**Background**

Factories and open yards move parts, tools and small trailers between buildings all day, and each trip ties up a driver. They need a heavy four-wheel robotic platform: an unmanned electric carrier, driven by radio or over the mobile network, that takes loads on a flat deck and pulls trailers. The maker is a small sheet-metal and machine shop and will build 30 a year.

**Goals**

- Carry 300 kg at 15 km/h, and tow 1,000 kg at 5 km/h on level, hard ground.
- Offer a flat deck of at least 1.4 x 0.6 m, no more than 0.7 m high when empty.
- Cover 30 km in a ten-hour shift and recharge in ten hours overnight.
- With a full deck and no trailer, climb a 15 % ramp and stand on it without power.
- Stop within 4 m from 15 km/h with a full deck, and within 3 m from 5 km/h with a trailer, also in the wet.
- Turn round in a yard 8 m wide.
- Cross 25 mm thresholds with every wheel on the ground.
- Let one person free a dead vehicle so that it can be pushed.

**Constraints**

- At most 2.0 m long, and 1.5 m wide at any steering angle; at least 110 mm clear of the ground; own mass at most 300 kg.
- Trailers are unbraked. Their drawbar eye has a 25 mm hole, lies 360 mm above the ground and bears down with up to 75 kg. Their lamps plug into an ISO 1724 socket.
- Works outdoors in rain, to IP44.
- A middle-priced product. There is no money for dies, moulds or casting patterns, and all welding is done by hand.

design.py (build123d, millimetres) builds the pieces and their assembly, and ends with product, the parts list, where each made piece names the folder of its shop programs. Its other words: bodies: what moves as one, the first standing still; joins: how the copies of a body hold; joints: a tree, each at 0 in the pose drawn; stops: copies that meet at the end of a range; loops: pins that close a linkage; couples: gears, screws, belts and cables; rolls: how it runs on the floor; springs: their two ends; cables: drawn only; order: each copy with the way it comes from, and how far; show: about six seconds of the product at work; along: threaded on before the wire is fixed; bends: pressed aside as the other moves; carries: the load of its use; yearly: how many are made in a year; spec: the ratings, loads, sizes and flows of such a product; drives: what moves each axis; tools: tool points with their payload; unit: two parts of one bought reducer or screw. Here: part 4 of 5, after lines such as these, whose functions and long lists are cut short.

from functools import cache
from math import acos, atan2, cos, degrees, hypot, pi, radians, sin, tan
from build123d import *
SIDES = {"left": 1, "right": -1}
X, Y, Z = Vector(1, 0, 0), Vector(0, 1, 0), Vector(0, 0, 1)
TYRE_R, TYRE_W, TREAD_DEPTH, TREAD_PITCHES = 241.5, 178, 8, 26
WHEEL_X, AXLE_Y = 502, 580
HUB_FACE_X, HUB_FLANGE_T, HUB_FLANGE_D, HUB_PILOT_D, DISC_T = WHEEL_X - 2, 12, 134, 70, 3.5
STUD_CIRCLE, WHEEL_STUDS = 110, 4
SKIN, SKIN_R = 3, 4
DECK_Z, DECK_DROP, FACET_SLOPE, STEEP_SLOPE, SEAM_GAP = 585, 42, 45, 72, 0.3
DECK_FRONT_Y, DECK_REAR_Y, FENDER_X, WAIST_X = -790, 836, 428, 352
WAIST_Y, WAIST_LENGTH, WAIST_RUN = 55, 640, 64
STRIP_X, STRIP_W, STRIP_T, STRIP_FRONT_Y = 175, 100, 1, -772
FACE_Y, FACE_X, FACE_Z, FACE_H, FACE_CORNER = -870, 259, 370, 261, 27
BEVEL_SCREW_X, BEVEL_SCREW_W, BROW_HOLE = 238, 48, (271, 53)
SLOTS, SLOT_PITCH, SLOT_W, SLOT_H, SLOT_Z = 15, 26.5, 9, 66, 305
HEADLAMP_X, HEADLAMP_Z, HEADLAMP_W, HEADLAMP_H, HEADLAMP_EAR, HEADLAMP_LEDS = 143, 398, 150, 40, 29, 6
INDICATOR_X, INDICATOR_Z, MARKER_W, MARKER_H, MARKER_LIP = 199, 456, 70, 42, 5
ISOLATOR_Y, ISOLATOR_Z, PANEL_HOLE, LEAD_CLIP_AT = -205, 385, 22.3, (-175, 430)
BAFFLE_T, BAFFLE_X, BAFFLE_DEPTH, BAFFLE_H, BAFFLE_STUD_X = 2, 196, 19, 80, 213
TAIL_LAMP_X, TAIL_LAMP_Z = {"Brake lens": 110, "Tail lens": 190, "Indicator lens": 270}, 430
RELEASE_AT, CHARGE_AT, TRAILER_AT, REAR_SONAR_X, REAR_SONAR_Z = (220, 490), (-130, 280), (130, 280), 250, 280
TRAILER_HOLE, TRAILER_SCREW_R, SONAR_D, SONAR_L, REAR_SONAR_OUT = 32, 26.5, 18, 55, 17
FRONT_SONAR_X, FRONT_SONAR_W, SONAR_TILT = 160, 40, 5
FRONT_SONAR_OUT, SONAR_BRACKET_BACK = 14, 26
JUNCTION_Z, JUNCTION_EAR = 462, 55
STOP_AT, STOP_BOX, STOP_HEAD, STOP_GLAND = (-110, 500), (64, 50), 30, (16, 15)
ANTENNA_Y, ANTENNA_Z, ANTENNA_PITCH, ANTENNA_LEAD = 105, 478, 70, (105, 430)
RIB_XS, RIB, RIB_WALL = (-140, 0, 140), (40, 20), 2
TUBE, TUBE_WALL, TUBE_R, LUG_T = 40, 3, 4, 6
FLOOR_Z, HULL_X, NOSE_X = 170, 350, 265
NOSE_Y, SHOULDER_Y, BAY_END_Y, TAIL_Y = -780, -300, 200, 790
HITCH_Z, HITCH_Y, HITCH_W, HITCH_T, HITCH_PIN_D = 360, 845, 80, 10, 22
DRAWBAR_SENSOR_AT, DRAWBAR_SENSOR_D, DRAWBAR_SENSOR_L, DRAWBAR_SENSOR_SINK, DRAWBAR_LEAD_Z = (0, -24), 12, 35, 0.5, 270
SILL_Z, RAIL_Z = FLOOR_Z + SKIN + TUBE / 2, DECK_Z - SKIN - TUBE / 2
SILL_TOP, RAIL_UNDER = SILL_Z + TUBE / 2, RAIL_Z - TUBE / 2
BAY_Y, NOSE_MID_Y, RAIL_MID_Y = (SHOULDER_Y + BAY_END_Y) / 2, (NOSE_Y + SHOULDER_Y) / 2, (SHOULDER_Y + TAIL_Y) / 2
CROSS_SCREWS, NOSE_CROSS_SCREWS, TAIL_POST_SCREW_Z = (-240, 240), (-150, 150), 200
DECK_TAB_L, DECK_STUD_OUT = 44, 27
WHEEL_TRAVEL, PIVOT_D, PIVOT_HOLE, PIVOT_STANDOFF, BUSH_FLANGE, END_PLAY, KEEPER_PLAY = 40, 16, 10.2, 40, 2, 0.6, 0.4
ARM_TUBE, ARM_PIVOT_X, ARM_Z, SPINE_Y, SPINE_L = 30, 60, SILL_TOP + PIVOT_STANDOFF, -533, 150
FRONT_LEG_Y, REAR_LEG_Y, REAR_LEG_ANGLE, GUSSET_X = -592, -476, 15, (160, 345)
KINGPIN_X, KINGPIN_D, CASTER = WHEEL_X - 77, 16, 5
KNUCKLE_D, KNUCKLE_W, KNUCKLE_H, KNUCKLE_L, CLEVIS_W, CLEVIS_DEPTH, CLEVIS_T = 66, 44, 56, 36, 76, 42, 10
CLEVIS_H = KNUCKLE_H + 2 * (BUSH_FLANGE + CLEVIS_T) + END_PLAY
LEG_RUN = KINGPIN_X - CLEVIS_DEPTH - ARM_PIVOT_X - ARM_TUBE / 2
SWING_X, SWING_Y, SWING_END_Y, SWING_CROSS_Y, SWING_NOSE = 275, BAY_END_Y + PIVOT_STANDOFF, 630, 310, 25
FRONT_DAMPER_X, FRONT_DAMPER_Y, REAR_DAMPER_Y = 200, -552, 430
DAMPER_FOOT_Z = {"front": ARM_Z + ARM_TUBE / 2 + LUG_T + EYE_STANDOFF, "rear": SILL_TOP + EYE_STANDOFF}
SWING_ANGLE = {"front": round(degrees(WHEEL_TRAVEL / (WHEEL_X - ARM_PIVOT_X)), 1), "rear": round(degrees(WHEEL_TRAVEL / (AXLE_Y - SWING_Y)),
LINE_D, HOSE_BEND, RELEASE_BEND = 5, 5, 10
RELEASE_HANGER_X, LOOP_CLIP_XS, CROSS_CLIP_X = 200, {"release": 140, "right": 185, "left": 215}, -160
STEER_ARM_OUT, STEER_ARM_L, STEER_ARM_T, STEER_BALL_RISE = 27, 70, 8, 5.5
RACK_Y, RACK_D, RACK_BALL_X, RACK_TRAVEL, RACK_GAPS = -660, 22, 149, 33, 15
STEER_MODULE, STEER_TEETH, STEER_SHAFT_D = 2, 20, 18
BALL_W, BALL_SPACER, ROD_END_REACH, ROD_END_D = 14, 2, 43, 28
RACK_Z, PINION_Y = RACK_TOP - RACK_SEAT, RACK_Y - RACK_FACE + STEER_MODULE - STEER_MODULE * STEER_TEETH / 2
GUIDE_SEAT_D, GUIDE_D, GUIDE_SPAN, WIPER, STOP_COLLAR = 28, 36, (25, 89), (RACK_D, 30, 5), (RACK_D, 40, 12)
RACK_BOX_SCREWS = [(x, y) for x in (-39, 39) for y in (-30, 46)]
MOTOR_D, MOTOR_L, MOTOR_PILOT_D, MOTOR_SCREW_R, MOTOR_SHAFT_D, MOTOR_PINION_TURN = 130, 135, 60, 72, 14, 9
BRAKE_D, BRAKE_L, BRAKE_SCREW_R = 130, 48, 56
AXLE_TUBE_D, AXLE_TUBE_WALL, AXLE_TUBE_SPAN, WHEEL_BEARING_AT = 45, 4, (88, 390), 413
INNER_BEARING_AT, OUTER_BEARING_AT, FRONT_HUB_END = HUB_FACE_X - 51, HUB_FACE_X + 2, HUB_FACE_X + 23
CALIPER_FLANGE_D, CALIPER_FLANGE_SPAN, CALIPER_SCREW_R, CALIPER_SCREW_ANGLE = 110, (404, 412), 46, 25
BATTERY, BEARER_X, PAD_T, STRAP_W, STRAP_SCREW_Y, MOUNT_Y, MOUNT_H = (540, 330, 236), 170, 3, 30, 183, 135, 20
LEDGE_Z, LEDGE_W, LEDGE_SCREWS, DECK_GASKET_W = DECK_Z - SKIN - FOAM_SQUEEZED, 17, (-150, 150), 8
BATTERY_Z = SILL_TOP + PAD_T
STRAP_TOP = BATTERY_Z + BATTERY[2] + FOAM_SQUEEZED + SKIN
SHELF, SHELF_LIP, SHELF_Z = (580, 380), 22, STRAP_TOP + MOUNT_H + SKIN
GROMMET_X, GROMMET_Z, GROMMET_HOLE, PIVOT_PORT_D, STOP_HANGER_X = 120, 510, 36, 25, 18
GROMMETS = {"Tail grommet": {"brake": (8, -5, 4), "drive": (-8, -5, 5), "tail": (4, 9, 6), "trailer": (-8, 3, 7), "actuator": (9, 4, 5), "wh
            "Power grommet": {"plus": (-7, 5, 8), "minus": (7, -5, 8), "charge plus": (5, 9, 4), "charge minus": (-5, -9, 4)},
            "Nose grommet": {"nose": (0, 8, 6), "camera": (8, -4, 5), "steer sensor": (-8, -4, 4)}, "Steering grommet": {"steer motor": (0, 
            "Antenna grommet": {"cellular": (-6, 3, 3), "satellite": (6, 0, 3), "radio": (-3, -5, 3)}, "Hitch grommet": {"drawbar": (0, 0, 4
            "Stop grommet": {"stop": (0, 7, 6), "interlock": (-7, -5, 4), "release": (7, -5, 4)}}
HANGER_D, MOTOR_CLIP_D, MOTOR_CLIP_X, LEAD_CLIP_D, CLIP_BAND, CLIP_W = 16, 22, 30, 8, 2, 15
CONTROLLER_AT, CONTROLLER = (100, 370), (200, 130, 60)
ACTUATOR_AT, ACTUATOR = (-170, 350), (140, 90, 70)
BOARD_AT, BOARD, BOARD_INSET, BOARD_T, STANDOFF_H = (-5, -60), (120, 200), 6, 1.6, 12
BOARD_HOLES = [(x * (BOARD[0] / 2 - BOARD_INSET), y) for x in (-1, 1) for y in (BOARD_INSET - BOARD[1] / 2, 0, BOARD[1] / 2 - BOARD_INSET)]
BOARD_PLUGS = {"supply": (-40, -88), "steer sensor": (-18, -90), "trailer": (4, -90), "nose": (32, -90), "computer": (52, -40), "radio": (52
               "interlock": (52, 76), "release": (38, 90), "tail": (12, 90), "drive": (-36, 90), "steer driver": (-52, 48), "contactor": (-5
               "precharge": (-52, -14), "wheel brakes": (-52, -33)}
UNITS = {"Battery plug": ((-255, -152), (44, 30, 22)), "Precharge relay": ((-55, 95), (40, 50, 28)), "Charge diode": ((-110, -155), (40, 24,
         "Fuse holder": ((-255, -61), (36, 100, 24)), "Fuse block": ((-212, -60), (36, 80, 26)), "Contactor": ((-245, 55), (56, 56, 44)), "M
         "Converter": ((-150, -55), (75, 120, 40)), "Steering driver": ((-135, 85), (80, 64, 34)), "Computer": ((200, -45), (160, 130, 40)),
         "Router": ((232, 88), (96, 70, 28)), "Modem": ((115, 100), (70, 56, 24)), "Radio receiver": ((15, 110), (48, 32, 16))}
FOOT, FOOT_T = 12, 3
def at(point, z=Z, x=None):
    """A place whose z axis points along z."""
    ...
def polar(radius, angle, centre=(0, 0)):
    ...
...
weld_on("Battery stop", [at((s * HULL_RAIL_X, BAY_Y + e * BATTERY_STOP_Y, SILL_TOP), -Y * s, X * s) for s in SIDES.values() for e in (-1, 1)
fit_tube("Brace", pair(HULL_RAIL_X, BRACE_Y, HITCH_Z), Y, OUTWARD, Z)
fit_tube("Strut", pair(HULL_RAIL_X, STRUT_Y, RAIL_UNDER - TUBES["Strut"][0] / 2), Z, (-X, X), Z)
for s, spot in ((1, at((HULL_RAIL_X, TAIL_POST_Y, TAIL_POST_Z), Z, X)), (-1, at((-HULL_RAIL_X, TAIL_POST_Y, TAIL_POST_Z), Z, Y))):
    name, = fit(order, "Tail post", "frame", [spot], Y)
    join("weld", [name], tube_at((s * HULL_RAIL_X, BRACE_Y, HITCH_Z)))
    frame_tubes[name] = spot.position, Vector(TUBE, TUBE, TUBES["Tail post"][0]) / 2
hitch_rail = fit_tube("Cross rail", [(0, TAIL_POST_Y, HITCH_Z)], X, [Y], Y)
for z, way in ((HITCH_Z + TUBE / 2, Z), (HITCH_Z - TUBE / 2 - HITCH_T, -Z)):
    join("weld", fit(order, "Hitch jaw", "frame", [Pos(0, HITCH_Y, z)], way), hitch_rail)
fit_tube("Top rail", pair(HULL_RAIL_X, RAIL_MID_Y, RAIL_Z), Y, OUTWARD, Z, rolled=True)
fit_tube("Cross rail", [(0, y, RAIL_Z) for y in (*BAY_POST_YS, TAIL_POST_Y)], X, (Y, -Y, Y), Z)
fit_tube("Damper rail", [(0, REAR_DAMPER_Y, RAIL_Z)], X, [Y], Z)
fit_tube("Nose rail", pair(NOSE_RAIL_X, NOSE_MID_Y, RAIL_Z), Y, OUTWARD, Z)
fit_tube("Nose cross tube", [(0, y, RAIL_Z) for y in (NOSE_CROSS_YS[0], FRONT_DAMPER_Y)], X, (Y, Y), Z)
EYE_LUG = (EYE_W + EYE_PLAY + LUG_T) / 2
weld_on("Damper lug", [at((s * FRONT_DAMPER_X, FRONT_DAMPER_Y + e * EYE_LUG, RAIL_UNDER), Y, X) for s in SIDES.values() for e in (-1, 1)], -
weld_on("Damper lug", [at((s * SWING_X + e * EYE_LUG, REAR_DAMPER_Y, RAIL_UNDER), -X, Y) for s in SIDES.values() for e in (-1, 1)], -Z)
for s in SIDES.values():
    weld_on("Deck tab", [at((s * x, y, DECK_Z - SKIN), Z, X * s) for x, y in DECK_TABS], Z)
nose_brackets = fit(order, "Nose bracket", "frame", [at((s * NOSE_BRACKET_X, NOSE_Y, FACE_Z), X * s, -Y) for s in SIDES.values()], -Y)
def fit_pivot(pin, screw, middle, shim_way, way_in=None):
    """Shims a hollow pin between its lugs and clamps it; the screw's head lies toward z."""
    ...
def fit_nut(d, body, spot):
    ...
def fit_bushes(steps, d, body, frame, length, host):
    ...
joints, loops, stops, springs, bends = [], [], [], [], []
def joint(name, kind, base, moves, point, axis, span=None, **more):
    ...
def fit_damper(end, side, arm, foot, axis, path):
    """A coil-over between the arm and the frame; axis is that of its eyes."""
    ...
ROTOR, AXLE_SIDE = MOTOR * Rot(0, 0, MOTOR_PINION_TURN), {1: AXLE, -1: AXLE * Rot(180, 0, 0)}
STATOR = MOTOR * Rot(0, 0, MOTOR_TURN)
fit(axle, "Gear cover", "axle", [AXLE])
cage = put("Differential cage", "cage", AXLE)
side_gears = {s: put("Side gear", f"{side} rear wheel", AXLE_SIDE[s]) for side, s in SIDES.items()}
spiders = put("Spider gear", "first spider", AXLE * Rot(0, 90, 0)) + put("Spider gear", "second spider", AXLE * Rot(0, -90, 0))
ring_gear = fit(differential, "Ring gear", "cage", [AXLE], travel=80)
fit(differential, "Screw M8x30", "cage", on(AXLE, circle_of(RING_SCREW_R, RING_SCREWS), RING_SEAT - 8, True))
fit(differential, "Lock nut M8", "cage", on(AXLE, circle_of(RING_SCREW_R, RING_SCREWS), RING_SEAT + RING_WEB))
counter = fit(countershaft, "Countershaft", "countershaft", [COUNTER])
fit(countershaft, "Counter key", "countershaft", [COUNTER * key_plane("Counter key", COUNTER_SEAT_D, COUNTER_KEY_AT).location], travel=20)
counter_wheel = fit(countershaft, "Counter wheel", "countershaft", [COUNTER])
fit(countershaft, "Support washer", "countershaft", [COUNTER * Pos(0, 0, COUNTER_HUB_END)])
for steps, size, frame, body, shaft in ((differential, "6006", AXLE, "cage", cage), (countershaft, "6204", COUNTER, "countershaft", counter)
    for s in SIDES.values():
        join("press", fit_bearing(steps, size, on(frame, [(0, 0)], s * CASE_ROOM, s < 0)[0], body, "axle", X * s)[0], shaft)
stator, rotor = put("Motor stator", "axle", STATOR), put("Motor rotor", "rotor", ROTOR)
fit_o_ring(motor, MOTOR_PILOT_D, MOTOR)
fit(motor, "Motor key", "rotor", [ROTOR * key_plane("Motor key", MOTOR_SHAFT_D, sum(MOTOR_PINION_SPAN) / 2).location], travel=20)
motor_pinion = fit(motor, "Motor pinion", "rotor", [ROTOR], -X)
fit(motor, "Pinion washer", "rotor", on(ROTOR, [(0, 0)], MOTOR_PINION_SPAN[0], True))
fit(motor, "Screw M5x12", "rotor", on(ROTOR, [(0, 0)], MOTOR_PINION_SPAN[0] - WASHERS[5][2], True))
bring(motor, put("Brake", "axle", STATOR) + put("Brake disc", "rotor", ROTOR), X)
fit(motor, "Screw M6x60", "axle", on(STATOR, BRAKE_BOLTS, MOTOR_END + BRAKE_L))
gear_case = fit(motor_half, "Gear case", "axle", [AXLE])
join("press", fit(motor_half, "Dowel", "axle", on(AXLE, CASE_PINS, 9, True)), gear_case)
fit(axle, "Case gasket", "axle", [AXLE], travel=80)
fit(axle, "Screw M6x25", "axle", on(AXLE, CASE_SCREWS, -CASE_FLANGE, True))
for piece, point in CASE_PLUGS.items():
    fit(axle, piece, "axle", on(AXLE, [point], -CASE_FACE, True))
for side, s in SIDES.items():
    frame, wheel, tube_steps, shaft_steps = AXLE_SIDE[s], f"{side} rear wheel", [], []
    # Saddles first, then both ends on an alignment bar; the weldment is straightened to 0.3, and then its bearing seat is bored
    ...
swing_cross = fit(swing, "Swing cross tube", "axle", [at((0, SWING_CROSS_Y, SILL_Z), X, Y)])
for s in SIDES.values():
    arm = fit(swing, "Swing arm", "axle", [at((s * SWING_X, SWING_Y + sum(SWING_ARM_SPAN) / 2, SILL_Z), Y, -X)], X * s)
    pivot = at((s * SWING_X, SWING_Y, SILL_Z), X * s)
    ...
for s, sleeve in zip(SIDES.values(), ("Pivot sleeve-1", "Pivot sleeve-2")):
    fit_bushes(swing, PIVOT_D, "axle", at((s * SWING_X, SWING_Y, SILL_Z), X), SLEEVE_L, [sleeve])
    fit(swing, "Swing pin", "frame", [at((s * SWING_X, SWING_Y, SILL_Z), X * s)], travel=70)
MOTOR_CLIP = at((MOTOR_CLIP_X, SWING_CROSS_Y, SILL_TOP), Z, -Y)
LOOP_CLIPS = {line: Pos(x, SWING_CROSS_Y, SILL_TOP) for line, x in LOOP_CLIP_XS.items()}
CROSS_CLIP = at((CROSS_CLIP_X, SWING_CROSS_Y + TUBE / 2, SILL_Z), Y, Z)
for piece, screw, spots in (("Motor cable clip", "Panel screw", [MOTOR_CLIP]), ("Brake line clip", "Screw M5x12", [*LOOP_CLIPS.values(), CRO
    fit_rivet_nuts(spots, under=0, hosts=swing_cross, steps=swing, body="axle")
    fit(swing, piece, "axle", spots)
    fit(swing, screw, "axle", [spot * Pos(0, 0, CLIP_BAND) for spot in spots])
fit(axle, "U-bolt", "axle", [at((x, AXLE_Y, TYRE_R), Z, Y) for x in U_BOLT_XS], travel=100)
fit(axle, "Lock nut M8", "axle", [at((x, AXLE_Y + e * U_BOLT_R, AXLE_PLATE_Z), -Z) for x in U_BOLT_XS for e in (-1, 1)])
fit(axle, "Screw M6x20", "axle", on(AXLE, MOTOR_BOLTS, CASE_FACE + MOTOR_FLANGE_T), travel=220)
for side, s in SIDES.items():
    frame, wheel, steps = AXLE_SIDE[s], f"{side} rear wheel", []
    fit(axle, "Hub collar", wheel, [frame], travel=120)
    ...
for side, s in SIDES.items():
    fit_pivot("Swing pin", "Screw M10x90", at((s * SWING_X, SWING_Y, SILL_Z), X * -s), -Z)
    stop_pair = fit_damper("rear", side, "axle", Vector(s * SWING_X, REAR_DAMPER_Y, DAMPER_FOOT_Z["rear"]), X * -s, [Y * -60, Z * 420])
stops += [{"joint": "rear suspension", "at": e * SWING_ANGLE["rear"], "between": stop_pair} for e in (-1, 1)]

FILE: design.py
# Wishbones and their dampers
for side, s in SIDES.items():
    steps, body, pivot = [], f"{side} wishbone", at((s * ARM_PIVOT_X, SPINE_Y, ARM_Z), Y, X)
    spine, legs = fit(steps, "Wishbone spine", body, [pivot]), []
    for piece, y in (("Front leg", FRONT_LEG_Y), ("Rear leg", rear_leg_y(ARM_PIVOT_X + (ARM_TUBE + LEG_RUN) / 2))):
        along = Vector(s * cos(radians(LEGS[piece][1])), -sin(radians(LEGS[piece][1])))
        legs += fit(steps, piece, body, [at((s * (ARM_PIVOT_X + (ARM_TUBE + LEG_RUN) / 2), y, ARM_Z), along, along.cross(Z) * s)], X * s)
    fork = kingpin_place(s) * Rot(0, 0, -90 * s)
    clevis = fit(steps, "Clevis back", body, [fork * at(Y * -CLEVIS_DEPTH, Y)], X * s)
    ears = fit(steps, "Clevis ear", body, [fork * Pos(0, CLEVIS_T - CLEVIS_DEPTH, e * (CLEVIS_H - CLEVIS_T) / 2) for e in (-1, 1)], X * s)
    keeper = fit(steps, "Pin keeper", body, [fork * Pos(0, -(KINGPIN_FLATS + KEEPER[1] + KEEPER_PLAY) / 2, CLEVIS_H / 2)])
    plate = fit(steps, "Wishbone plate", body, [Pos(s * FRONT_DAMPER_X, FRONT_DAMPER_Y, ARM_Z + (ARM_TUBE + LUG_T) / 2) * Rot(0, 90 - 90 * s, 0)], Z)
    lugs = fit(steps, "Damper lug", body, [at((s * FRONT_DAMPER_X, FRONT_DAMPER_Y + e * EYE_LUG, ARM_Z + ARM_TUBE / 2 + LUG_T), -Y, X) for e in (-1, 1)], Z)
    for names, host in ((legs, spine), (legs + ears, clevis), (keeper, ears[1:]), (legs, plate), (lugs, plate)):
        join("weld", names, host)
    fit_bushes(steps, PIVOT_D, body, pivot, SPINE_L, spine)
    fit(steps, "Wishbone pin", "frame", [pivot], travel=170)
    fit_group(order, body, steps, X * s, 300)
    fit_pivot("Wishbone pin", "Screw M10x190", pivot, Z, [Y * 195, Z * 100, Y * -70, Z * 330])
    stop_pair = fit_damper("front", side, body, Vector(s * FRONT_DAMPER_X, FRONT_DAMPER_Y, DAMPER_FOOT_Z["front"]), Y, [X * s * -50, Y * 80, Z * 400])
    joint(f"{side} front suspension", "hinge", "frame", body, pivot.position, Y * -s, (-SWING_ANGLE["front"], SWING_ANGLE["front"]))
    stops += [{"joint": f"{side} front suspension", "at": e * SWING_ANGLE["front"], "between": stop_pair} for e in (-1, 1)]

# Steering gear, built on the bench: while the gearmotor's shaft is pressed in, an anvil backs the bearing's inner ring through the housing's open underside
STEER_SHAFT, rack_steps, gearmotor_steps = RACK_BOX * Rot(0, 0, 90), [], []
RACK_ENDS = [at((0, RACK_Y, RACK_Z), X * s, -Z) for s in SIDES.values()]
rack_housing = fit(rack_steps, "Rack housing", "frame", [RACK_BOX])
guides = fit(rack_steps, "Rack guide", "frame", RACK_ENDS)
join("press", guides, rack_housing)
inner, outer = fit_bearing(rack_steps, "6001", RACK_BOX * Pos(0, 0, STEER_BEARING_Z), "pinion", "frame", Z)
fit(rack_steps, "Thrust washer", "frame", [RACK_BOX * Pos(0, 0, RACK_FLOOR)])
rack = fit(rack_steps, "Rack", "rack", [Pos(0, RACK_Y, RACK_Z)], X, 270)
steering_pinion = fit(rack_steps, "Steering pinion", "pinion", [STEER_SHAFT])
join("press", fit(rack_steps, "Rack wiper", "frame", [end * Pos(0, 0, GUIDE_SPAN[1] - WIPER[2] - 0.5) for end in RACK_ENDS], travel=90), guides)
collars = fit(rack_steps, "Stop collar", "rack", [end * Pos(0, 0, GUIDE_SPAN[1] + RACK_TRAVEL) for end in RACK_ENDS])
join("clamp", collars, rack)
stops += [{"joint": "rack", "at": -s * RACK_TRAVEL, "between": [collar, guide]} for s, collar, guide in zip(SIDES.values(), collars, guides)]
fit(rack_steps, "Rack cover", "frame", [RACK_BOX * Pos(0, 0, GEARMOTOR_Z)])
gearmotor, steering_shaft = put("Steering gearmotor", "frame", RACK_BOX), put("Steering shaft", "pinion", STEER_SHAFT)
bring(gearmotor_steps, gearmotor + steering_shaft, Z)
fit(gearmotor_steps, "Steering key", "pinion", [STEER_SHAFT * key_plane("Steering key", STEER_SHAFT_D, STEER_KEY_AT).location], travel=20)
SENSOR = RACK_BOX * Pos(0, 0, GEARMOTOR_Z + GEARMOTOR_H)
fit(gearmotor_steps, "Steering sensor", "frame", [SENSOR])
fit(gearmotor_steps, "Screw M4x10", "frame", on(SENSOR, SENSOR_SCREWS, 4))
fit_group(rack_steps, "steering gearmotor", gearmotor_steps, Z, 80)
join("press", inner + outer, steering_shaft + rack_housing)
fit_group(order, "steering gear", rack_steps, path=[Z * 80, Y * -250])
fit(order, "Screw M6x70", "frame", on(RACK_BOX, RACK_BOX_SCREWS, -LUG_T, True), travel=100)
STEER_ANGLE = round(degrees(RACK_TRAVEL / (STEER_MODULE * STEER_TEETH / 2)), 1)
joint("steering", "hinge", "frame", "pinion", RACK_BOX.position, Z, (-STEER_ANGLE, STEER_ANGLE))
joint("rack", "slide", "frame", "rack", (0, RACK_Y, RACK_Z), X, (-RACK_TRAVEL, RACK_TRAVEL))


def fit_panel(name, steps, screws, way=None, travel=100, path=None, sealed=False, hosts=None, beds=()):
    """Screws a panel, with what its steps put on it, to rivet nuts in the frame; beds are tubes that it lies on without a screw."""
    hosts = fit_rivet_nuts(screws, hosts=hosts)
    if len(steps) > 1:
        fit_group(order, name, steps, way, travel, path)
    else:
        bring(order, steps[0]["put"], way, travel, path)
    fit(order, "Panel screw", "frame", screws, travel=30)
    if sealed:
        # The walls of the battery bay are bedded in polyurethane sealant, which also fills their corners
        beds = sorted({*hosts, *beds})
        join("glue", steps[0]["put"] * len(beds), beds)


def bare(piece, spot):
    steps = []
    fit(steps, piece, "frame", [spot])
    return steps


# Nose panels, knuckles, tie rods and front hubs
# The tie rods have two right-hand threads: toe is set by half turns of a rod end, 0.6 degrees each
hubs = {}
for side, s in SIDES.items():
    spot = at((s * NOSE_X + SKIN * (s > 0), 0, 0), X, Y)
    fit_panel(f"{side} nose panel", bare("Nose panel", spot), on(spot, NOSE_PANEL_SCREWS, -SKIN * (s < 0), s < 0), path=[X * s * 10, Z * -7.5, X * s * 210])
    steps, body, wheel = [], f"{side} knuckle", f"{side} front wheel"
    centre, spindle = kingpin_place(s), at((0, -AXLE_Y, TYRE_R), X * s)
    knuckle = fit(steps, "Knuckle", body, [centre * at(X * -s * KINGPIN_X, X * s, Z)])
    arm_top = STEER_BALL_RISE - BALL_W / 2 - BALL_SPACER
    join("weld", fit(steps, "Steering arm", body, [kingpin_place(s) * Pos(0, 0, arm_top - STEER_ARM_T / 2) * Rot(0, 90 - 90 * s, 0)], -Y), knuckle)
    fit_bushes(steps, KINGPIN_D, body, centre, KNUCKLE_H, knuckle)
    fit_group(order, body, steps, X * s)
    head = centre * Pos(0, 0, CLEVIS_H / 2) * Rot(0, 0, 90)
    fit(order, "Kingpin", f"{side} wishbone", [head], travel=KINGPIN_GRIP + 30)
    fit_nut(12, f"{side} wishbone", on(head, [(0, 0)], -KINGPIN_GRIP, True)[0])
    joint(f"{side} kingpin", "hinge", f"{side} wishbone", body, centre.position, axis_of(centre), sorted((31 * s, -26 * s)))

    steps, tie, (near, far) = [], f"{side} tie rod", tie_ends(s)
    along = (far - near).normalized()
    fit(steps, "Tie rod", tie, [at((near + far) / 2, along)])
    ball_spots = Pos(near), kingpin_place(s) * Pos(s * STEER_ARM_OUT, -STEER_ARM_L, STEER_BALL_RISE)
    for ball_spot, way, carrier in zip(ball_spots, (along, -along), ("rack", body)):
        up = axis_of(ball_spot)
        fit(steps, "Jam nut", tie, [at(ball_spot.position + way * ROD_END_REACH, way)], -way)
        bring(steps, put("Rod end", tie, at(ball_spot.position, up - way * up.dot(way), way)) + put("Rod end ball", carrier, ball_spot), -way)
        fit(order, "Washer M10", carrier, on(ball_spot, [(0, 0)], -BALL_W / 2 - BALL_SPACER), travel=15)
    fit_group(order, tie, steps, path=[Z * 8, X * s * 450])
    fit(order, "Screw M10x35", "rack", on(ball_spots[0], [(0, 0)], BALL_W / 2), travel=40)
    fit(order, "Screw M10x40", body, on(ball_spots[1], [(0, 0)], BALL_W / 2))
    fit(order, "Lock nut M10", body, on(ball_spots[1], [(0, 0)], -BALL_W / 2 - BALL_SPACER - STEER_ARM_T, True))
    joint(tie, "ball", "rack", tie, near, along, (-8, 8))
    loops.append({"between": [tie, body], "at": list(far), "type": "ball"})

    steps = []
    hub = fit(steps, "Front hub", wheel, [spindle])
    join("press", fit_bearing(steps, "6206", spindle * Pos(0, 0, INNER_BEARING_AT), body, wheel, X * -s)[1], hub)
    fit(steps, "Hub spacer", body, [spindle])
    join("press", fit_bearing(steps, "6205", spindle * Pos(0, 0, OUTER_BEARING_AT), body, wheel, X * s)[1], hub)
    fit(steps, "Wheel stud", wheel, on(spindle, circle_of(STUD_CIRCLE / 2, WHEEL_STUDS, 45), HUB_BACK, True))
    fit_group(order, f"{side} front hub", steps, X * s, 110)
    fit(order, "Washer M16", body, [spindle * Pos(0, 0, OUTER_BEARING_END)])
    fit(order, "Lock nut M16", body, [spindle * Pos(0, 0, OUTER_BEARING_END + WASHERS["stub"][2])])
    join("snap", fit(order, "Hub cap", wheel, [spindle * Pos(0, 0, FRONT_HUB_END)]), hub)
    joint(wheel, "hinge", body, wheel, (s * WHEEL_X, -AXLE_Y, TYRE_R), X)
    hubs[wheel], hubs[f"{side} rear wheel"] = spindle, AXLE_SIDE[s]

# Hangers for the looms to nose and tail, and for the holding brake's release cable
HANGERS = {grommet: at((x, y, RAIL_UNDER), -Z, X * -x) for grommet, (y, x) in zip(
    ("Steering grommet", "Nose grommet", "Power grommet", "Tail grommet"), [(y, x) for y in (FRONT_DAMPER_Y, REAR_DAMPER_Y) for x in NOSE_CROSS_SCREWS])}
HANGERS["Stop grommet"] = at((STOP_HANGER_X, REAR_DAMPER_Y, RAIL_UNDER), -Z, -X)
RELEASE_HANGER = at((RELEASE_HANGER_X, REAR_DAMPER_Y, RAIL_UNDER), -Z, -X)
for piece, screw, spots in (("Cable hanger", "Panel screw", list(HANGERS.values())), ("Brake line clip", "Screw M5x12", [RELEASE_HANGER])):
    fit_rivet_nuts(spots, under=0)
    fit(order, piece, "frame", spots, travel=30)
    fit(order, screw, "frame", [spot * Pos(0, 0, CLIP_BAND) for spot in spots], travel=40)

# Battery bay
FRONT_WALL, REAR_WALL = at((0, SHOULDER_Y + TUBE, 0), -Y, X), at((0, BAY_END_Y - TUBE, 0), Y, -X)
CONTROLLER_PLACE, ACTUATOR_PLACE = REAR_WALL * Pos(*CONTROLLER_AT, 0), REAR_WALL * Pos(*ACTUATOR_AT, 0)
for piece, wall, s, grommets in (("Front bulkhead", FRONT_WALL, 1, ("Steering grommet", "Nose grommet")), ("Rear bulkhead", REAR_WALL, -1, ("Power grommet", "Tail grommet", "Stop grommet"))):
    steps = []
    panel = fit(steps, piece, "frame", [wall])
    for grommet, e in zip(grommets, (-1, 1, 0)):
        join("snap", fit(steps, grommet, "frame", [at((e * GROMMET_X, wall.position.Y - SKIN * (s < 0), GROMMET_Z), -Y, X)]), panel)
    if s > 0:
        join("snap", fit(steps, "Blanking plug", "frame", on(wall, PIVOT_PORTS, 0)), panel)
    else:
        for unit, spot, screws in (("Motor controller", CONTROLLER_PLACE, CONTROLLER_SCREWS), ("Brake actuator", ACTUATOR_PLACE, ACTUATOR_SCREWS)):
            fit_studs(steps, spot, screws, panel, "Bulkhead stud", False)
            fit(steps, unit, "frame", [spot])
            fit(steps, "Lock nut M5", "frame", on(spot, screws, 4))
    fit_panel(piece.lower(), steps, on(wall, BULKHEAD_SCREWS, -SKIN, True), path=[Y * s * 80, Z * 450], sealed=True)
for side, s in SIDES.items():
    spot = at((s * (HULL_X - TUBE), BAY_Y, RAIL_Z), X * -s, Y * -s)
    fit_panel(f"{side} ledge", bare("Side ledge", spot), on(spot, [(x, 0) for x in LEDGE_SCREWS], SKIN), Z, 60, sealed=True)
join("glue", fit(order, "Battery pad", "frame", [Pos(s * BEARER_X, BAY_Y, SILL_TOP) for s in SIDES.values()], travel=420), bearers)
STRAP_SCREWS = {s: on(Pos(s * BEARER_X, BAY_Y, SILL_TOP), [(0, e * STRAP_SCREW_Y) for e in (-1, 1)], SKIN) for s in SIDES.values()}
fit_rivet_nuts(STRAP_SCREWS[1] + STRAP_SCREWS[-1], 6)
battery = fit(order, "Battery", "frame", [Pos(0, BAY_Y, BATTERY_Z)], travel=420)
SHELF_PLACE = Pos(0, BAY_Y, SHELF_Z)
for side, s in SIDES.items():
    steps, top = [], Pos(s * BEARER_X, BAY_Y, STRAP_TOP)
    strap = fit(steps, "Battery strap", "frame", [Pos(s * BEARER_X, BAY_Y, SILL_TOP)])
    fit_studs(steps, top, [(0, e * MOUNT_Y) for e in (-1, 1)], strap, "Strap stud", False)
    fit(steps, "Rubber mount", "frame", on(top, [(0, e * MOUNT_Y) for e in (-1, 1)], 0))
    join("glue", fit(steps, "Strap pad", "frame", [top * Pos(0, 0, -SKIN)], -Z, 260), strap)
    fit_group(order, f"{side} strap", steps, Z, 420)
    fit(order, "Screw M6x20", "frame", STRAP_SCREWS[s], travel=400)
steps = []
shelf = fit(steps, "Shelf", "frame", [SHELF_PLACE])
join("press", fit(steps, "Standoff", "frame", on(SHELF_PLACE, STANDOFFS, -SKIN), -Z), shelf)
fit_studs(steps, SHELF_PLACE, UNIT_SCREWS, shelf, "Shelf stud", False)
BOARD_PLACE = SHELF_PLACE * Pos(*BOARD_AT, STANDOFF_H - SKIN)
fit(steps, "Main board", "frame", [BOARD_PLACE])
fit(steps, "Screw M3x6", "frame", on(BOARD_PLACE, BOARD_HOLES, BOARD_T))
for piece, (point, _) in UNITS.items():
    fit(steps, piece, "frame", on(SHELF_PLACE, [point], 0))
fit(steps, "Lock nut M4", "frame", on(SHELF_PLACE, UNIT_SCREWS, FOOT_T), travel=80)
fit_group(order, "shelf", steps, Z, 150)
fit(order, "Screw M6x10", "frame", on(SHELF_PLACE, SHELF_MOUNTS, 0), travel=120)
fit_panel("floor", bare("Floor", Pos(0, 0, FLOOR_Z + SKIN)), on(Pos(), FLOOR_SCREWS, FLOOR_Z, True), -Z, sealed=True, beds=bearers)


def fit_markers(steps, lens, spots, panel):
    for spot in spots:
        lamp = put(lens.replace("lens", "lamp"), "frame", spot)
        bring(steps, lamp + put(lens, "frame", spot), axis_of(spot))
        join("snap", lamp, panel)


def fit_through(steps, piece, spots, nut, t=SKIN):
    """Units that go through a hole and take a nut behind."""
    fit(steps, piece, "frame", spots)
    fit(steps, nut, "frame", [spot * Pos(0, 0, -t) * Rot(180, 0, 0) for spot in spots])


def fit_sonars(steps, walls, out, t):
    """The outer nut is held against a wall of thickness t, the sonar is screwed through it from behind, and the inner nut locks it."""
    fit(steps, "Sonar nut", "frame", walls, Z, 30)
    fit(steps, "Sonar", "frame", [wall * Pos(0, 0, out) for wall in walls], -axis_of(walls[0]))
    fit(steps, "Sonar nut", "frame", [wall * Pos(0, 0, -t) * Rot(180, 0, 0) for wall in walls], travel=40)


def fit_junction(steps, inside):
    fit(steps, "Junction box", "frame", [inside * Pos(0, JUNCTION_Z, 0)])
    fit(steps, "Lock nut M5", "frame", on(inside, JUNCTION_STUDS, FOOT_T))


# Front panel with its cheeks, lamps and sensors
FRONT, steps, baffle_steps = at((0, FACE_Y, 0), -Y, X), [], []
BAFFLE, CHIN = FRONT * Pos(0, SLOT_Z, -SKIN), at((0, FACE_Y, FACE_BOTTOM), -Y - Z, -X)
front_panel = fit(steps, "Front panel", "frame", [FRONT])
fit_studs(steps, FRONT, HEADLAMP_STUDS + CHEEK_STUDS + BAFFLE_STUDS + JUNCTION_STUDS, front_panel)
fit_studs(steps, CHIN, SONAR_STUDS, front_panel)
for side, s in SIDES.items():
    fit(steps, f"{side.title()} cheek", "frame", [FRONT * Pos(0, 0, -SKIN)], path=[Y * 14, X * s * 150])
    spot = FRONT * Pos(s * HEADLAMP_X, HEADLAMP_Z, 0)
    lamp, lens = put("Headlamp", "frame", spot), put("Headlamp lens", "frame", spot)
    bring(steps, lamp + lens, Y)
    join("glue", lens, lamp)
fit(baffle_steps, "Vent baffle", "frame", [BAFFLE])
fit(baffle_steps, "Camera", "frame", on(BAFFLE, [(0, 0)], -BAFFLE_DEPTH), Y)
fit(baffle_steps, "Thin nut M12", "frame", on(BAFFLE, [(0, 0)], -BAFFLE_DEPTH))
fit_group(steps, "baffle", baffle_steps, Y)
fit(steps, "Panel screw", "frame", on(FRONT, CHEEK_SCREWS, 0))
fit(steps, "Lock nut M5", "frame", on(FRONT, HEADLAMP_STUDS + CHEEK_STUDS + CHEEK_SCREWS, -2 * SKIN, True) + on(FRONT, BAFFLE_STUDS, -SKIN - BAFFLE_T, True))
SONAR_BRACKETS = {s: CHIN * Pos(-s * FRONT_SONAR_X, FRONT_SONAR_W, -SKIN) * Rot(0, 180, 0) for s in SIDES.values()}
FRONT_SONARS = {s: spot * SONAR_ON_BRACKET.location for s, spot in SONAR_BRACKETS.items()}
fit(steps, "Sonar bracket", "frame", list(SONAR_BRACKETS.values()))
fit(steps, "Lock nut M5", "frame", on(CHIN, SONAR_STUDS, -SKIN - BAFFLE_T, True), travel=25)
fit_sonars(steps, [spot * Pos(0, 0, -SONAR_BRACKET_BACK) for spot in FRONT_SONARS.values()], SONAR_BRACKET_BACK + FRONT_SONAR_OUT, BAFFLE_T)
fit_junction(steps, FRONT * Pos(0, 0, -SKIN) * Rot(0, 180, 0))
fit_markers(steps, "Indicator lens", on(FRONT, [(s * INDICATOR_X, INDICATOR_Z) for s in SIDES.values()], 0), front_panel)
BEVEL_RUN = BEVEL_SCREW_W * sin(radians(FACET_SLOPE))
BEVEL_SCREWS = [at((s * BEVEL_SCREW_X, FACE_Y + BEVEL_RUN, FACE_Z + e * (FACE_H / 2 + BEVEL_RUN)), Z * e - Y) for s in SIDES.values() for e in (-1, 1)]
fit_panel("front panel", steps, BEVEL_SCREWS, -Y, 150, hosts=nose_brackets)

# Rear panel with lamps, stop button, brake release, charge and trailer sockets and sonars
REAR, steps = at((0, TAIL_Y, 0), -Y, X), []
rear_outside = lambda points: [REAR * Pos(*p, -SKIN) * Rot(0, 180, 0) for p in points]
rear_panel = fit(steps, "Rear panel", "frame", [REAR])
fit_studs(steps, REAR, JUNCTION_STUDS, rear_panel, flip=False)
fit_studs(steps, REAR, TRAILER_STUDS + STOP_STUDS, rear_panel)
fit_junction(steps, REAR)
for lens, x in TAIL_LAMP_X.items():
    fit_markers(steps, lens, rear_outside([(s * x, TAIL_LAMP_Z) for s in SIDES.values()]), rear_panel)
fit_through(steps, "Release handle", rear_outside([RELEASE_AT]), "Panel nut")
fit_through(steps, "Charge socket", rear_outside([CHARGE_AT]), "Panel nut")
fit_sonars(steps, rear_outside([(s * REAR_SONAR_X, REAR_SONAR_Z) for s in SIDES.values()]), REAR_SONAR_OUT, SKIN)
join("snap", fit(steps, "Hitch grommet", "frame", rear_outside([(0, DRAWBAR_LEAD_Z)])), rear_panel)
STOP, = rear_outside([STOP_AT])
bring(steps, put("Stop box", "frame", STOP) + put("Stop button", "frame", STOP * Pos(0, 0, STOP_BOX[1])))
fit(steps, "Trailer socket", "frame", rear_outside([TRAILER_AT]))
fit(steps, "Lock nut M5", "frame", on(REAR, TRAILER_STUDS + STOP_STUDS, -SKIN - FOOT_T, True))
fit_panel("rear panel", steps, on(REAR, REAR_PANEL_SCREWS, -SKIN, True), Y, 160)
HITCH, LOWER_JAW = Pos(0, HITCH_Y, HITCH_Z + TUBE / 2 + HITCH_T), Pos(0, HITCH_Y, HITCH_Z - TUBE / 2)
DRAWBAR_SENSOR = LOWER_JAW * Pos(*DRAWBAR_SENSOR_AT, -DRAWBAR_SENSOR_SINK)
fit(order, "Drawbar sensor", "frame", [DRAWBAR_SENSOR], -Z, 40)
fit(order, "Thin nut M12", "frame", on(LOWER_JAW, [DRAWBAR_SENSOR_AT], -HITCH_T, True), travel=40)
steps = []
hitch_pin = fit(steps, "Hitch pin", "hitch pin", [HITCH])
join("press", fit(steps, "Hitch handle", "hitch pin", [HITCH * at((-HANDLE_L / 2, 0, HANDLE_Z), X)], travel=70), hitch_pin)
fit_group(order, "hitch pin", steps)
join("snap", fit(order, "Hitch clip", "hitch pin", [HITCH * Pos(0, 0, HITCH_CLIP_Z)], X), hitch_pin)
joint("hitch pin", "hinge", "frame", "hitch pin", HITCH.position, Z, slack=True)

# Sides, deck and wheels
LEFT, RIGHT, steps = at((HULL_X + SKIN, 0, 0), X, Y), at((-HULL_X - SKIN, 0, 0), -X, -Y), []

bay_corners = lambda s: [tube_at((s * HULL_RAIL_X, y, z))[0] for y in BAY_POST_YS for z in (SILL_Z, POST_Z)]
left_panel = fit(steps, "Left panel", "frame", [LEFT])
fit_studs(steps, LEFT, WAIST_STUDS, left_panel, flip=False)
join("snap", fit(steps, "Antenna grommet", "frame", on(LEFT, [ANTENNA_LEAD], 0)), left_panel)
ANTENNAS = at((HULL_X + SKIN, ANTENNA_Y, ANTENNA_Z), Z, -Y)
fit(steps, "Antenna bracket", "frame", [ANTENNAS], X)
fit(steps, "Lock nut M5", "frame", on(LEFT, WAIST_STUDS, SKIN), travel=25)
for piece, point in zip(("Cellular antenna", "Satellite antenna"), ANTENNA_SPOTS):
    fit_through(steps, piece, on(ANTENNAS, [point], 0), "Thin nut M12")
PANEL_OUT = DECK_TAB_L + 3
fit_panel("left panel", steps, on(LEFT, SIDE_PANEL_SCREWS, 0), path=[X * PANEL_OUT, Z * 450], sealed=True, beds=bay_corners(1))
steps = []
fit(steps, "Right panel", "frame", [RIGHT])
fit(steps, "Isolator seal", "frame", on(RIGHT, [(-ISOLATOR_Y, ISOLATOR_Z)], -SKIN, True), X)
fit(steps, "Isolator", "frame", on(RIGHT, [(-ISOLATOR_Y, ISOLATOR_Z)], 0), X)
fit(steps, "Isolator ring", "frame", on(RIGHT, [(-ISOLATOR_Y, ISOLATOR_Z)], 0))
# The screw beside the isolator goes in with sealant, and holds the battery's lead
LEAD_CLIP = at((-HULL_X, *LEAD_CLIP_AT), X, Z)
fit(steps, "Panel screw", "frame", on(LEAD_CLIP, [(0, 0)], -SKIN, True))
fit(steps, "Lead clip", "frame", [LEAD_CLIP])
fit(steps, "Lock nut M5", "frame", on(LEAD_CLIP, [(0, 0)], CLIP_BAND))
fit_panel("right panel", steps, on(RIGHT, [(-y, z) for y, z in SIDE_PANEL_SCREWS], 0), path=[X * -PANEL_OUT, Z * 450], sealed=True, beds=bay_corners(-1))
DECK, steps = Pos(0, 0, DECK_Z), []
deck = fit(steps, "Deck", "frame", [DECK])
join("weld", fit(steps, "Waist skirt", "frame", [at((s * WAIST_X, WAIST_Y, DECK_Z), Z, X * s) for s in SIDES.values()]), deck)
join("weld", fit(steps, "Deck rib", "frame", [at((x, BAY_Y, DECK_Z - SKIN - RIB[1] / 2), Y, X) for x in RIB_XS], -Z), deck)
fit_studs(steps, DECK, DECK_STUDS, deck, "Deck stud")
join("glue", fit(steps, "Grip strip", "frame", on(DECK, [(s * STRIP_X, STRIP_FRONT_Y + STRIP_L / 2) for s in SIDES.values()], 0)), deck)
join("glue", fit(steps, "Deck gasket", "frame", on(DECK, [(0, BAY_Y)], -SKIN), -Z), deck)
fit_group(order, "deck", steps)
fit(order, "Washer M6", "frame", on(DECK, DECK_STUDS, -SKIN - LUG_T, True), travel=30)
fit(order, "Lock nut M6", "frame", on(DECK, DECK_STUDS, -SKIN - LUG_T - WASHERS[6][2], True), travel=30)
tyres = {}
for wheel, frame in hubs.items():
    spot = frame * Pos(0, 0, WHEEL_X) * Rot(0, 0, {"right rear wheel": 90, "right front wheel": 180}.get(wheel, 0))
    tyres[wheel], = put("Tyre", wheel, spot)
    bring(order, [tyres[wheel]] + put("Rim", wheel, spot) + put("Valve", wheel, spot * VALVE.location), axis_of(frame), 160)
    fit(order, "Wheel nut", wheel, on(frame, circle_of(STUD_CIRCLE / 2, WHEEL_STUDS, 45), HUB_FACE_X + DISC_T), travel=100)


# ---------------------------------------------------------------- Harness
# 60 V, 100 A peak: battery with its own fuse, touch-proof plug, 125 A fuse, isolator, contactor, motor controller and back by the minus bar, on 16 mm2.
# 60 V through the fuse block, 15 A each: from the contactor to the steering driver and its motor; from the isolator to the converter and the precharge relay;
#   from the charge socket through a blocking diode, which leaves the socket and its plus lead dead, to the main fuse.
# Precharge: 47 ohm across the contactor, 1.5 A at most. The main board closes the contactor once the relay reports the bus up, and reads its mirror contact for a weld.
# 12 V, 30 A: converter to main board (7.5 A of its own and 8.3 A of trailer lamps, a 10 A fuse for each), brake actuator (8.3 A), computer and router, which feeds camera and modem
#   over Ethernet (3 A together): 27 A at most. 5 V, 0.3 A: main board to angle sensor and radio receiver.
# Drive motor: three phases, and the cable of Hall sensors and thermistor, from the motor controller, which takes throttle and direction from the main board.
# Stop circuit: 12 V passes the release handle's contact, the charge socket's interlock, one contact of the stop button and the handset's stop relay, in that order, and is then ARMED;
#   the button's second contact carries the return. Its three leads have their own grommet and hanger, away from the lamp looms, and ARMED reaches nothing on the rear panel.
#   Holding brake (2.5 A), contactor coil (0.5 A) and precharge relay are outputs of the main board between the two, so either channel cuts both drives and drops the brake.
# Wheel brakes: the actuator meters them by the main board's demand and reports its pressure; if that doesn't follow, the board drops the holding brake. Its enable input lies
#   across that brake's coil: without it, or without supply, it gives 12 bar at once and holds 80 bar from 3 s on, out of its back-up cell.
#   The release handle frees holding brake and hold valve by two cables, and opens the stop circuit before they move.
# Trailer socket: four high-side switches on the main board give +12 V to the trailer's lamps, which share an earth, by a lead of their own. It carries nothing else.
# Drawbar sensor: by the tail's junction box to the main board. Its output is on while the jaws are empty, so a broken lead reads as a trailer.
# Battery state and temperature: data lead to the computer. Lamps (4 A) and sonars: main board, by one loom to the junction box on each end panel. Antennas: modem and radio receiver.

cables = []
RED_WIRE, BLACK_WIRE, PHASE_WIRE, LOOM = "red rubber", "black rubber", "orange rubber", "dark grey rubber"


def cable(d, finish, *corners, on_axle=0, bend=4):
    """A cable round corners, bent to a radius of bend diameters; its last on_axle corners ride on the rear axle."""
    corners, through = [Vector(c) for c in corners], []
    ways = [(b - a).normalized() for a, b in zip(corners, corners[1:])]
    for k, (corner, before, after) in enumerate(zip(corners, ways[:1] + ways, ways + ways[-1:])):
        body, reach = "axle" if k >= len(corners) - on_axle else "frame", bend * d * tan(radians(before.get_angle(after)) / 2)
        through += [[body, list(corner - before * reach), list(before)], [body, list(corner + after * reach), list(after)]][:1 + (reach > 0.1)]
    cables.append({"d": d, "finish": finish, "through": through})


def terminal(unit, k, way=Z):
    """The top of a unit's plug or stud, or the side of a stud that faces way."""
    (x, y), (_, _, height) = UNITS[unit]
    dx, dy = [*STUDS_ON.get(unit, []), *PLUGS_ON.get(unit, [])][k]
    top = Vector(x + dx, BAY_Y + y + dy, SHELF_Z + height + (STUD_H if k < len(STUDS_ON.get(unit, [])) else PLUG_H))
    return top if way == Z else top + way * 6.5 - Z * 5


def board_plug(name):
    return (BOARD_PLACE * Pos(*BOARD_PLUGS[name], BOARD_T)).position


def level(point, z):
    return Vector(point.X, point.Y, z)


def patch(d, finish, a, b, z):
    """From plug to plug across the shelf."""
    cable(d, finish, a, level(a, z), level(b, z), b)


LANES = {lead: ((place_of[f"{grommet}-1"] * Pos(x, z)).position, d) for grommet, leads in GROMMETS.items() for lead, (x, z, d) in leads.items()}


def lane(lead, y):
    """A point in line with the lead's hole in its grommet."""
    return Vector(LANES[lead][0].X, y, LANES[lead][0].Z)


def out_of_bay(lead, finish, start, z, y, *corners, on_axle=0):
    """Up from a plug to z, through the lead's grommet as far as y, and on round corners."""
    hole, d = LANES[lead]
    toward, over = 1 if hole.Y > BAY_Y else -1, z > GROMMET_Z + 30 and abs(hole.Y - start.Y) > 200
    cable(d, finish, start, level(start, z), *[(hole.X, hole.Y - toward * 75, z)] * over, lane(lead, hole.Y - toward * 24), lane(lead, y), *corners, on_axle=on_axle)


def hung(lead):
    """Into and out of the hanger, where the leads of a grommet lie twice as close."""
    grommet, = (name for name, leads in GROMMETS.items() if lead in leads)
    (x, z, _), eye = GROMMETS[grommet][lead], (HANGERS[grommet] * Pos(clip_eye(HANGER_D))).position
    return [eye + Vector(x / 2, e * 22 * (1 if eye.Y > 0 else -1), z / 2) for e in (-1, 1)]


SIDE_LANE = -SHELF[0] / 2 - 23
controller_stud = lambda k: (CONTROLLER_PLACE * Pos(*CONTROLLER_STUDS[k], CONTROLLER[2] + STUD_H + 2)).position
controller_plug = lambda k: (CONTROLLER_PLACE * Pos(*CONTROLLER_PLUGS[k], CONTROLLER[2] + PLUG_H)).position
isolator_stud = lambda e: Vector(-HULL_X - SKIN + ISOLATOR_DEPTH - 5, ISOLATOR_Y + e * 14, ISOLATOR_Z - e * 6.5)

for pole, finish, end in (("plus", RED_WIRE, terminal("Battery plug", 1, -X)), ("minus", BLACK_WIRE, terminal("Battery plug", 0, -X))):
    post = Vector(BATTERY_POSTS[pole]) + Z * 7
    cable(8, finish, post, level(post, 405), (SIDE_LANE + 6, end.Y, 455), (SIDE_LANE + 6, end.Y, end.Z), end)
cable(8, RED_WIRE, terminal("Battery plug", 3, Y), terminal("Fuse holder", 1, -Y))
patch(8, BLACK_WIRE, terminal("Battery plug", 2), terminal("Minus bar", 0), 550)
start, end = Vector(BATTERY_POSTS["data"]) + Z * 7, terminal("Computer", 3)
cable(4, LOOM, start, level(start, 400), (SIDE_LANE + 10, 125, 450), (SIDE_LANE + 10, 125, 548), (0, 125, 548), level(end, 548), end)
start, end, eye = terminal("Fuse holder", 0, -X), isolator_stud(-1), (LEAD_CLIP * Pos(clip_eye(LEAD_CLIP_D))).position
cable(8, RED_WIRE, start, (SIDE_LANE, start.Y, start.Z), (SIDE_LANE, start.Y - 20, 455), eye + Y * 30, eye - Y * 30, level(end, 418), end)
start, end = isolator_stud(1), terminal("Contactor", 0, -X)
cable(8, RED_WIRE, start, level(start, 290), (SIDE_LANE + 10, end.Y, 290), (SIDE_LANE + 10, end.Y, end.Z), end)
start, end = terminal("Contactor", 1, Y), controller_stud(4)
cable(8, RED_WIRE, start, start + Y * 70, lane("plus", 110), lane("plus", end.Y + 40), end + Y * 40, end)
start, end = terminal("Minus bar", 2, X), controller_stud(3)
cable(8, BLACK_WIRE, start, lane("minus", start.Y), lane("minus", end.Y + 36), end + Y * 36, end)

# To the rear axle: down beside the swing arm's pivot, along its cross tube through a clip, and up to the motor
MOTOR_BOX_WAY = STATOR.x_axis.direction
motor_box = lambda k: (STATOR * Pos(MOTOR_D / 2 + 16, 0, MOTOR_BOX_AT + 20 * k - 30)).position
MOTOR_EYE = (MOTOR_CLIP * Pos(clip_eye(MOTOR_CLIP_D))).position


def to_motor(down_x, radius, angle, end):
    """From the foot of a lead's drop; radius and angle give its place in the clip."""
    run = lambda x: Vector(x, *polar(radius, angle, (MOTOR_EYE.Y, MOTOR_EYE.Z)))
    return run(down_x), run(MOTOR_CLIP_X - 12), run(MOTOR_CLIP_X + 12), run(end.X), end + MOTOR_BOX_WAY * 60, end


for k in range(3):
    start = controller_stud(k)
    cable(8, PHASE_WIRE, start, start + Y * 45, *to_motor(start.X - 45, 4.7, 90 + 120 * k, motor_box(k)), on_axle=5)
start = controller_plug(0)
cable(5, LOOM, start, start + Y * 25, *to_motor(start.X - 55, 8, 150, motor_box(3)), on_axle=5)
end = (STATOR * Pos(BRAKE_D / 2 + 11, 0, MOTOR_END + 23)).position
out_of_bay("brake", LOOM, board_plug("brake"), 549, 310, (-85, 310, 400), *to_motor(-90, 8, 30, end), on_axle=5)
end = controller_plug(1)
out_of_bay("drive", LOOM, board_plug("drive"), 546, 262, level(lane("drive", 262), 375), (end.X + 30, 262, 375), end + Y * 32, end)


def through_clip(clip, way):
    """Into and out of a brake line's clip."""
    return [(clip * Pos(clip_eye(LINE_D))).position + way * e * CLIP_W / 2 for e in (-1, 1)]


# Brake hoses, braided PTFE: down in a slack S beside the swing arm's pivot, through a clip on its cross tube, along the arm and the axle, and out through the side panel's slot
# The right one first dips under the release cable, and crosses behind the tube
HOSE_LOOP_YS, HOSE_TURN_Y = (274, 258), 345
actuator_port = lambda name: (ACTUATOR_PLACE * Pos(*ACTUATOR_PORTS[name], ACTUATOR[2])).position
for side, s in SIDES.items():
    start, inlet, beside, over = actuator_port(side), TYRE_R + CALIPER_INLET, s * (SWING_X - 50), TYRE_R + AXLE_TUBE_D / 2 + 4
    (near, far), behind = through_clip(LOOP_CLIPS[side], Y), through_clip(CROSS_CLIP, -X)
    across = [(far.X - 45, HOSE_TURN_Y, SILL_Z), *behind, (beside, behind[0].Y, behind[0].Z)] * (s < 0)
    run = [(near.X, HOSE_LOOP_YS[1], near.Z), near, far, (far.X, HOSE_TURN_Y, far.Z), *across,
           (beside, AXLE_Y - 50, TYRE_R + 8), (s * (HULL_X - 24), AXLE_Y - 50, TYRE_R + 8), (s * (HULL_X - 20), AXLE_Y, over),
           (s * (HULL_X + 24), AXLE_Y, over), (s * (HULL_X + 36), AXLE_Y, inlet), (s * (CALIPER_FLANGE_SPAN[1] + 4), AXLE_Y, inlet)]
    cable(LINE_D, BLACK_WIRE, start, (start.X, HOSE_LOOP_YS[0], start.Z), *run, on_axle=len(run), bend=HOSE_BEND)
for lead, start, z, port in (("actuator", terminal("Converter", 5), 550, "power"), ("wheel brakes", board_plug("wheel brakes"), 541, "signal")):
    end = actuator_port(port)
    out_of_bay(lead, LOOM, start, z, end.Y + 24, end + Y * 24, end)
# The holding brake's release cable, PTFE-lined: forward over the motor to its hanger, down in a slack bow beside the swing arm's pivot, through a clip on the cross tube, and back up to the brake
RELEASE_BOW_Y, RELEASE_RISE_Y = 250, 390
start = Vector(RELEASE_AT[0], TAIL_Y + SKIN - PANEL_BODY, RELEASE_AT[1])
lever, end = ((STATOR * Pos(0, -BRAKE_D / 2 - 36, z)).position for _, z in (BRAKE_LEVER, BRAKE_ABUTMENT))
top, foot = through_clip(RELEASE_HANGER, -Y), through_clip(LOOP_CLIPS["release"], Y)
run = [(foot[0].X, RELEASE_BOW_Y, foot[0].Z), *foot, (foot[0].X, RELEASE_RISE_Y, foot[0].Z), end + X * 85, end]
cable(LINE_D, BLACK_WIRE, start + X * 4, start + Vector(4, -35, 0), top[0] + Y * 150, *top, top[1] - Y * 40,
      ((top[0].X + foot[0].X) / 2, RELEASE_BOW_Y, (top[0].Z + foot[0].Z) / 2), *run, on_axle=len(run), bend=RELEASE_BEND)
cable(2, "steel", end - X * 4, lever, on_axle=2)
end = actuator_port("release")
cable(5, BLACK_WIRE, start - X * 4, start - Vector(4, 40, 0), (175, 650, 545), (175, 510, 545), (175, 400, 515), end + Y * 60, end)

# Left waist: straight out of the battery bay to the antennas
for lead, start, (x, y), aside in (("cellular", terminal("Modem", 1), ANTENNA_SPOTS[0], -2), ("radio", terminal("Radio receiver", 1), ANTENNA_SPOTS[0], 2), ("satellite", terminal("Modem", 2), ANTENNA_SPOTS[1], 0)):
    end, hole = (ANTENNAS * Pos(x + aside, y, -16)).position, LANES[lead][0]
    cable(3, BLACK_WIRE, start, level(start, 533), level(hole - X * 50, 533), hole - X * 50, hole + X * 30, level(end, hole.Z), end)

# Tail
REAR_BOX, FRONT_BOX = Vector(0, TAIL_Y - JUNCTION_H, JUNCTION_Z), Vector(0, FACE_Y + SKIN + JUNCTION_H, JUNCTION_Z)
out_of_bay("tail", LOOM, board_plug("tail"), 545, 300, *hung("tail"), (GROMMET_X, 630, 550), REAR_BOX + Vector(0, -50, 14), REAR_BOX + Z * 14)
end = Vector(TRAILER_AT[0], TAIL_Y + SKIN - 12, TRAILER_AT[1])
out_of_bay("trailer", LOOM, board_plug("trailer"), 554, 300, *hung("trailer"), (end.X + 10, 560, 550), (end.X, 700, 550), (end.X, 700, end.Z), end)

start, end = (DRAWBAR_SENSOR * Pos(0, 0, -DRAWBAR_SENSOR_L)).position, REAR_BOX + Vector(20, 0, -14)
cable(4, LOOM, start, level(start, DRAWBAR_LEAD_Z), lane("drawbar", end.Y - 32), end - Y * 32, end)
# The stop circuit's leads pass over the gear case, 25 clear of it at full bump
over_case = lambda lead: [*hung(lead), *[lane(lead, y) + Z * 48 for y in (500, 650)]]
end = (STOP * Pos(0, 0, -STOP_GLAND[1])).position
out_of_bay("stop", RED_WIRE, board_plug("stop"), 539, 300, *over_case("stop"), end - Y * 60, end)
end = Vector(CHARGE_AT[0], TAIL_Y + SKIN - PANEL_BODY, CHARGE_AT[1] + 6)
out_of_bay("interlock", RED_WIRE, board_plug("interlock"), 531, 300, *over_case("interlock"), (end.X, 690, 545), (end.X, 690, end.Z), end)
end = (place_of["Release handle-1"] * Pos(*RELEASE_PLUG_AT, -PANEL_BODY - PLUG_H)).position
out_of_bay("release", RED_WIRE, board_plug("release"), 527, 300, *over_case("release"), (GROMMET_X, 675, 530), end - Y * 40, end)
for lead, e, finish, start, z in (("charge plus", 1, RED_WIRE, terminal("Charge diode", 1), 552), ("charge minus", -1, BLACK_WIRE, terminal("Minus bar", 2), 532)):
    end = Vector(CHARGE_AT[0] + 4 * e, TAIL_Y + SKIN - PANEL_BODY, CHARGE_AT[1])
    out_of_bay(lead, finish, start, z, 300, *hung(lead), (end.X, 700, 520), (end.X, 700, end.Z), end)
for s in SIDES.values():
    for k, x in enumerate(TAIL_LAMP_X.values()):
        start, end = Vector(s * x, TAIL_Y + SKIN - MARKER_DEPTH, TAIL_LAMP_Z), REAR_BOX + Vector(s * (36 - 10 * k), 0, -4)
        cable(4, LOOM, start, (start.X, end.Y - 20 - 6 * k, start.Z), end - Y * (20 + 6 * k), end)
    start, end = Vector(s * REAR_SONAR_X, TAIL_Y + SKIN + REAR_SONAR_OUT - SONAR_L, REAR_SONAR_Z), REAR_BOX + Vector(s * 6, 0, -14)
    cable(4, LOOM, start, (start.X, end.Y - 40, start.Z), (start.X, end.Y - 40, 400), end - Y * 40, end)

# Nose
out_of_bay("nose", LOOM, board_plug("nose"), 535, -400, *hung("nose"), lane("nose", -680), FRONT_BOX + Vector(0, 60, 14), FRONT_BOX + Z * 14)
end = Vector(0, FACE_Y + SKIN + BAFFLE_DEPTH + 36, SLOT_Z)
out_of_bay("camera", "blue rubber", terminal("Router", 3), 553, -400, *hung("camera"), lane("camera", -680), (0, end.Y + 28, 400), end + Y * 28, end)
end = (SENSOR * Pos(0, 31, 11)).position
out_of_bay("steer sensor", LOOM, board_plug("steer sensor"), 526, -400, *hung("steer sensor"), (0, -610, 420), (0, -610, end.Z), end)
end = (RACK_BOX * Pos(STEER_MOTOR_END - 10, WORM_Y, WORM_Z + 35)).position
out_of_bay("steer motor", PHASE_WIRE, terminal("Steering driver", 2), 551, -400, *hung("steer motor"), lane("steer motor", -640), level(end, 420), end)
for s in SIDES.values():
    leads = [(INDICATOR_X, FACE_Y + MARKER_DEPTH, INDICATOR_Z), (HEADLAMP_X, FACE_Y + HEADLAMP_DEPTH, HEADLAMP_Z)]
    for k, (x, y, z) in enumerate(leads):
        end = FRONT_BOX + Vector(s * (36 - 12 * k), 0, -6 * k)
        cable(4, LOOM, (s * x, y, z), (s * x, end.Y + 20 + 8 * k, z), end + Y * (20 + 8 * k), end)
    start, knee = ((FRONT_SONARS[s] * Pos(0, 0, FRONT_SONAR_OUT - SONAR_L - back)).position for back in (0, 18))
    end = FRONT_BOX + Vector(s * 12, 0, -12)
    cable(4, LOOM, start, knee, level(knee, SLOT_Z), end + Y * 36, end)

# On the shelf, all below the deck's ribs
for finish, a, b, z in ((RED_WIRE, terminal("Contactor", 1), terminal("Fuse block", 0), 558), (RED_WIRE, terminal("Contactor", 0), terminal("Fuse block", 2), 558),
                        (RED_WIRE, terminal("Fuse holder", 0), terminal("Fuse block", 4), 540), (RED_WIRE, terminal("Fuse block", 5), terminal("Charge diode", 0), 534),
                        (RED_WIRE, terminal("Fuse block", 3), terminal("Precharge relay", 0), 538), (RED_WIRE, terminal("Precharge relay", 1), terminal("Contactor", 1), 554),
                        (RED_WIRE, terminal("Fuse block", 3), terminal("Converter", 0), 547), (BLACK_WIRE, terminal("Minus bar", 1), terminal("Converter", 1), 546),
                        (RED_WIRE, terminal("Fuse block", 1), terminal("Steering driver", 0), 542), (BLACK_WIRE, terminal("Minus bar", 0), terminal("Steering driver", 1), 541),
                        (LOOM, terminal("Converter", 3), terminal("Computer", 0), 550),
                        (LOOM, terminal("Converter", 4), terminal("Router", 0), 553), (LOOM, board_plug("computer"), terminal("Computer", 1), 546),
                        ("blue rubber", terminal("Computer", 2), terminal("Router", 1), 548), ("blue rubber", terminal("Router", 2), terminal("Modem", 0), 540),
                        (LOOM, board_plug("radio"), terminal("Radio receiver", 0), 526), (LOOM, board_plug("remote stop"), terminal("Radio receiver", 2), 523),
                        (LOOM, board_plug("steer driver"), terminal("Steering driver", 3), 543), (LOOM, board_plug("precharge"), terminal("Precharge relay", 2), 535),
                        (LOOM, board_plug("contactor"), terminal("Contactor", 2), 550)):
    patch(4, finish, a, b, z)
patch(6, LOOM, terminal("Converter", 2), board_plug("supply"), 555)

# Wire lanyards tie hitch pin and clip to the eyes in the jaws
for z, end, way in ((0, (15, 0, 14), X), (HITCH_CLIP_Z + 2.5, (40, 8, HITCH_CLIP_Z), X)):
    eye, up = (HITCH * Pos(LANYARD_EYE[0] + 4, LANYARD_EYE[1], z)).position, Z if z == 0 else -Z
    cables.append({"d": 2, "finish": "steel", "through": [["frame", list(eye), list(up)], ["frame", list(eye + Vector(45, 12, -10) + up * 10), list(-Z)],
                                                          ["frame", list(eye + Vector(35, 40, -30) + up * 10), list(Z - X)], ["hitch pin", list((HITCH * Pos(end)).position), list(-way)]]})


def copies(piece, shape):
    return [place * shape for place in places[piece]]


if __name__ == "__main__":
    assembly = Compound(children=[
        *copies("Deck", make_deck()),  # Deck
        *copies("Waist skirt", make_waist_skirt()),  # Waist skirt
        *copies("Deck rib", make_deck_rib()),  # Deck rib
        *copies("Left cheek", make_left_cheek()),  # Left cheek
        *copies("Right cheek", make_right_cheek()),  # Right cheek
        *copies("Grip strip", make_grip_strip()),  # Grip strip
        *copies("Front panel", make_front_panel()),  # Front panel
        *copies("Nose panel", make_nose_panel()),  # Nose panel
        *copies("Left panel", make_left_panel()),  # Left panel
        *copies("Right panel", make_right_panel()),  # Right panel
        *copies("Rear panel", make_rear_panel()),  # Rear panel
        *copies("Floor", make_floor()),  # Floor
        *copies("Antenna bracket", make_antenna_bracket()),  # Antenna bracket
        *copies("Sonar bracket", make_sonar_bracket()),  # Sonar bracket
        *copies("Vent baffle", make_vent_baffle()),  # Vent baffle
        *copies("Front bulkhead", make_front_bulkhead()),  # Front bulkhead
        *copies("Rear bulkhead", make_rear_bulkhead()),  # Rear bulkhead
        *copies("Side ledge", make_side_ledge()),  # Side ledge
        *copies("Shelf", make_shelf()),  # Shelf
        *copies("Top rail", make_frame_tube("Top rail")),  # Top rail
        *copies("Cross rail", make_frame_tube("Cross rail")),  # Cross rail
        *copies("Damper rail", make_frame_tube("Damper rail")),  # Damper rail
        *copies("Strut", make_frame_tube("Strut")),  # Strut
        *copies("Sill", make_frame_tube("Sill")),  # Sill
        *copies("Cross sill", make_frame_tube("Cross sill")),  # Cross sill
        *copies("Battery bearer", make_frame_tube("Battery bearer")),  # Battery bearer
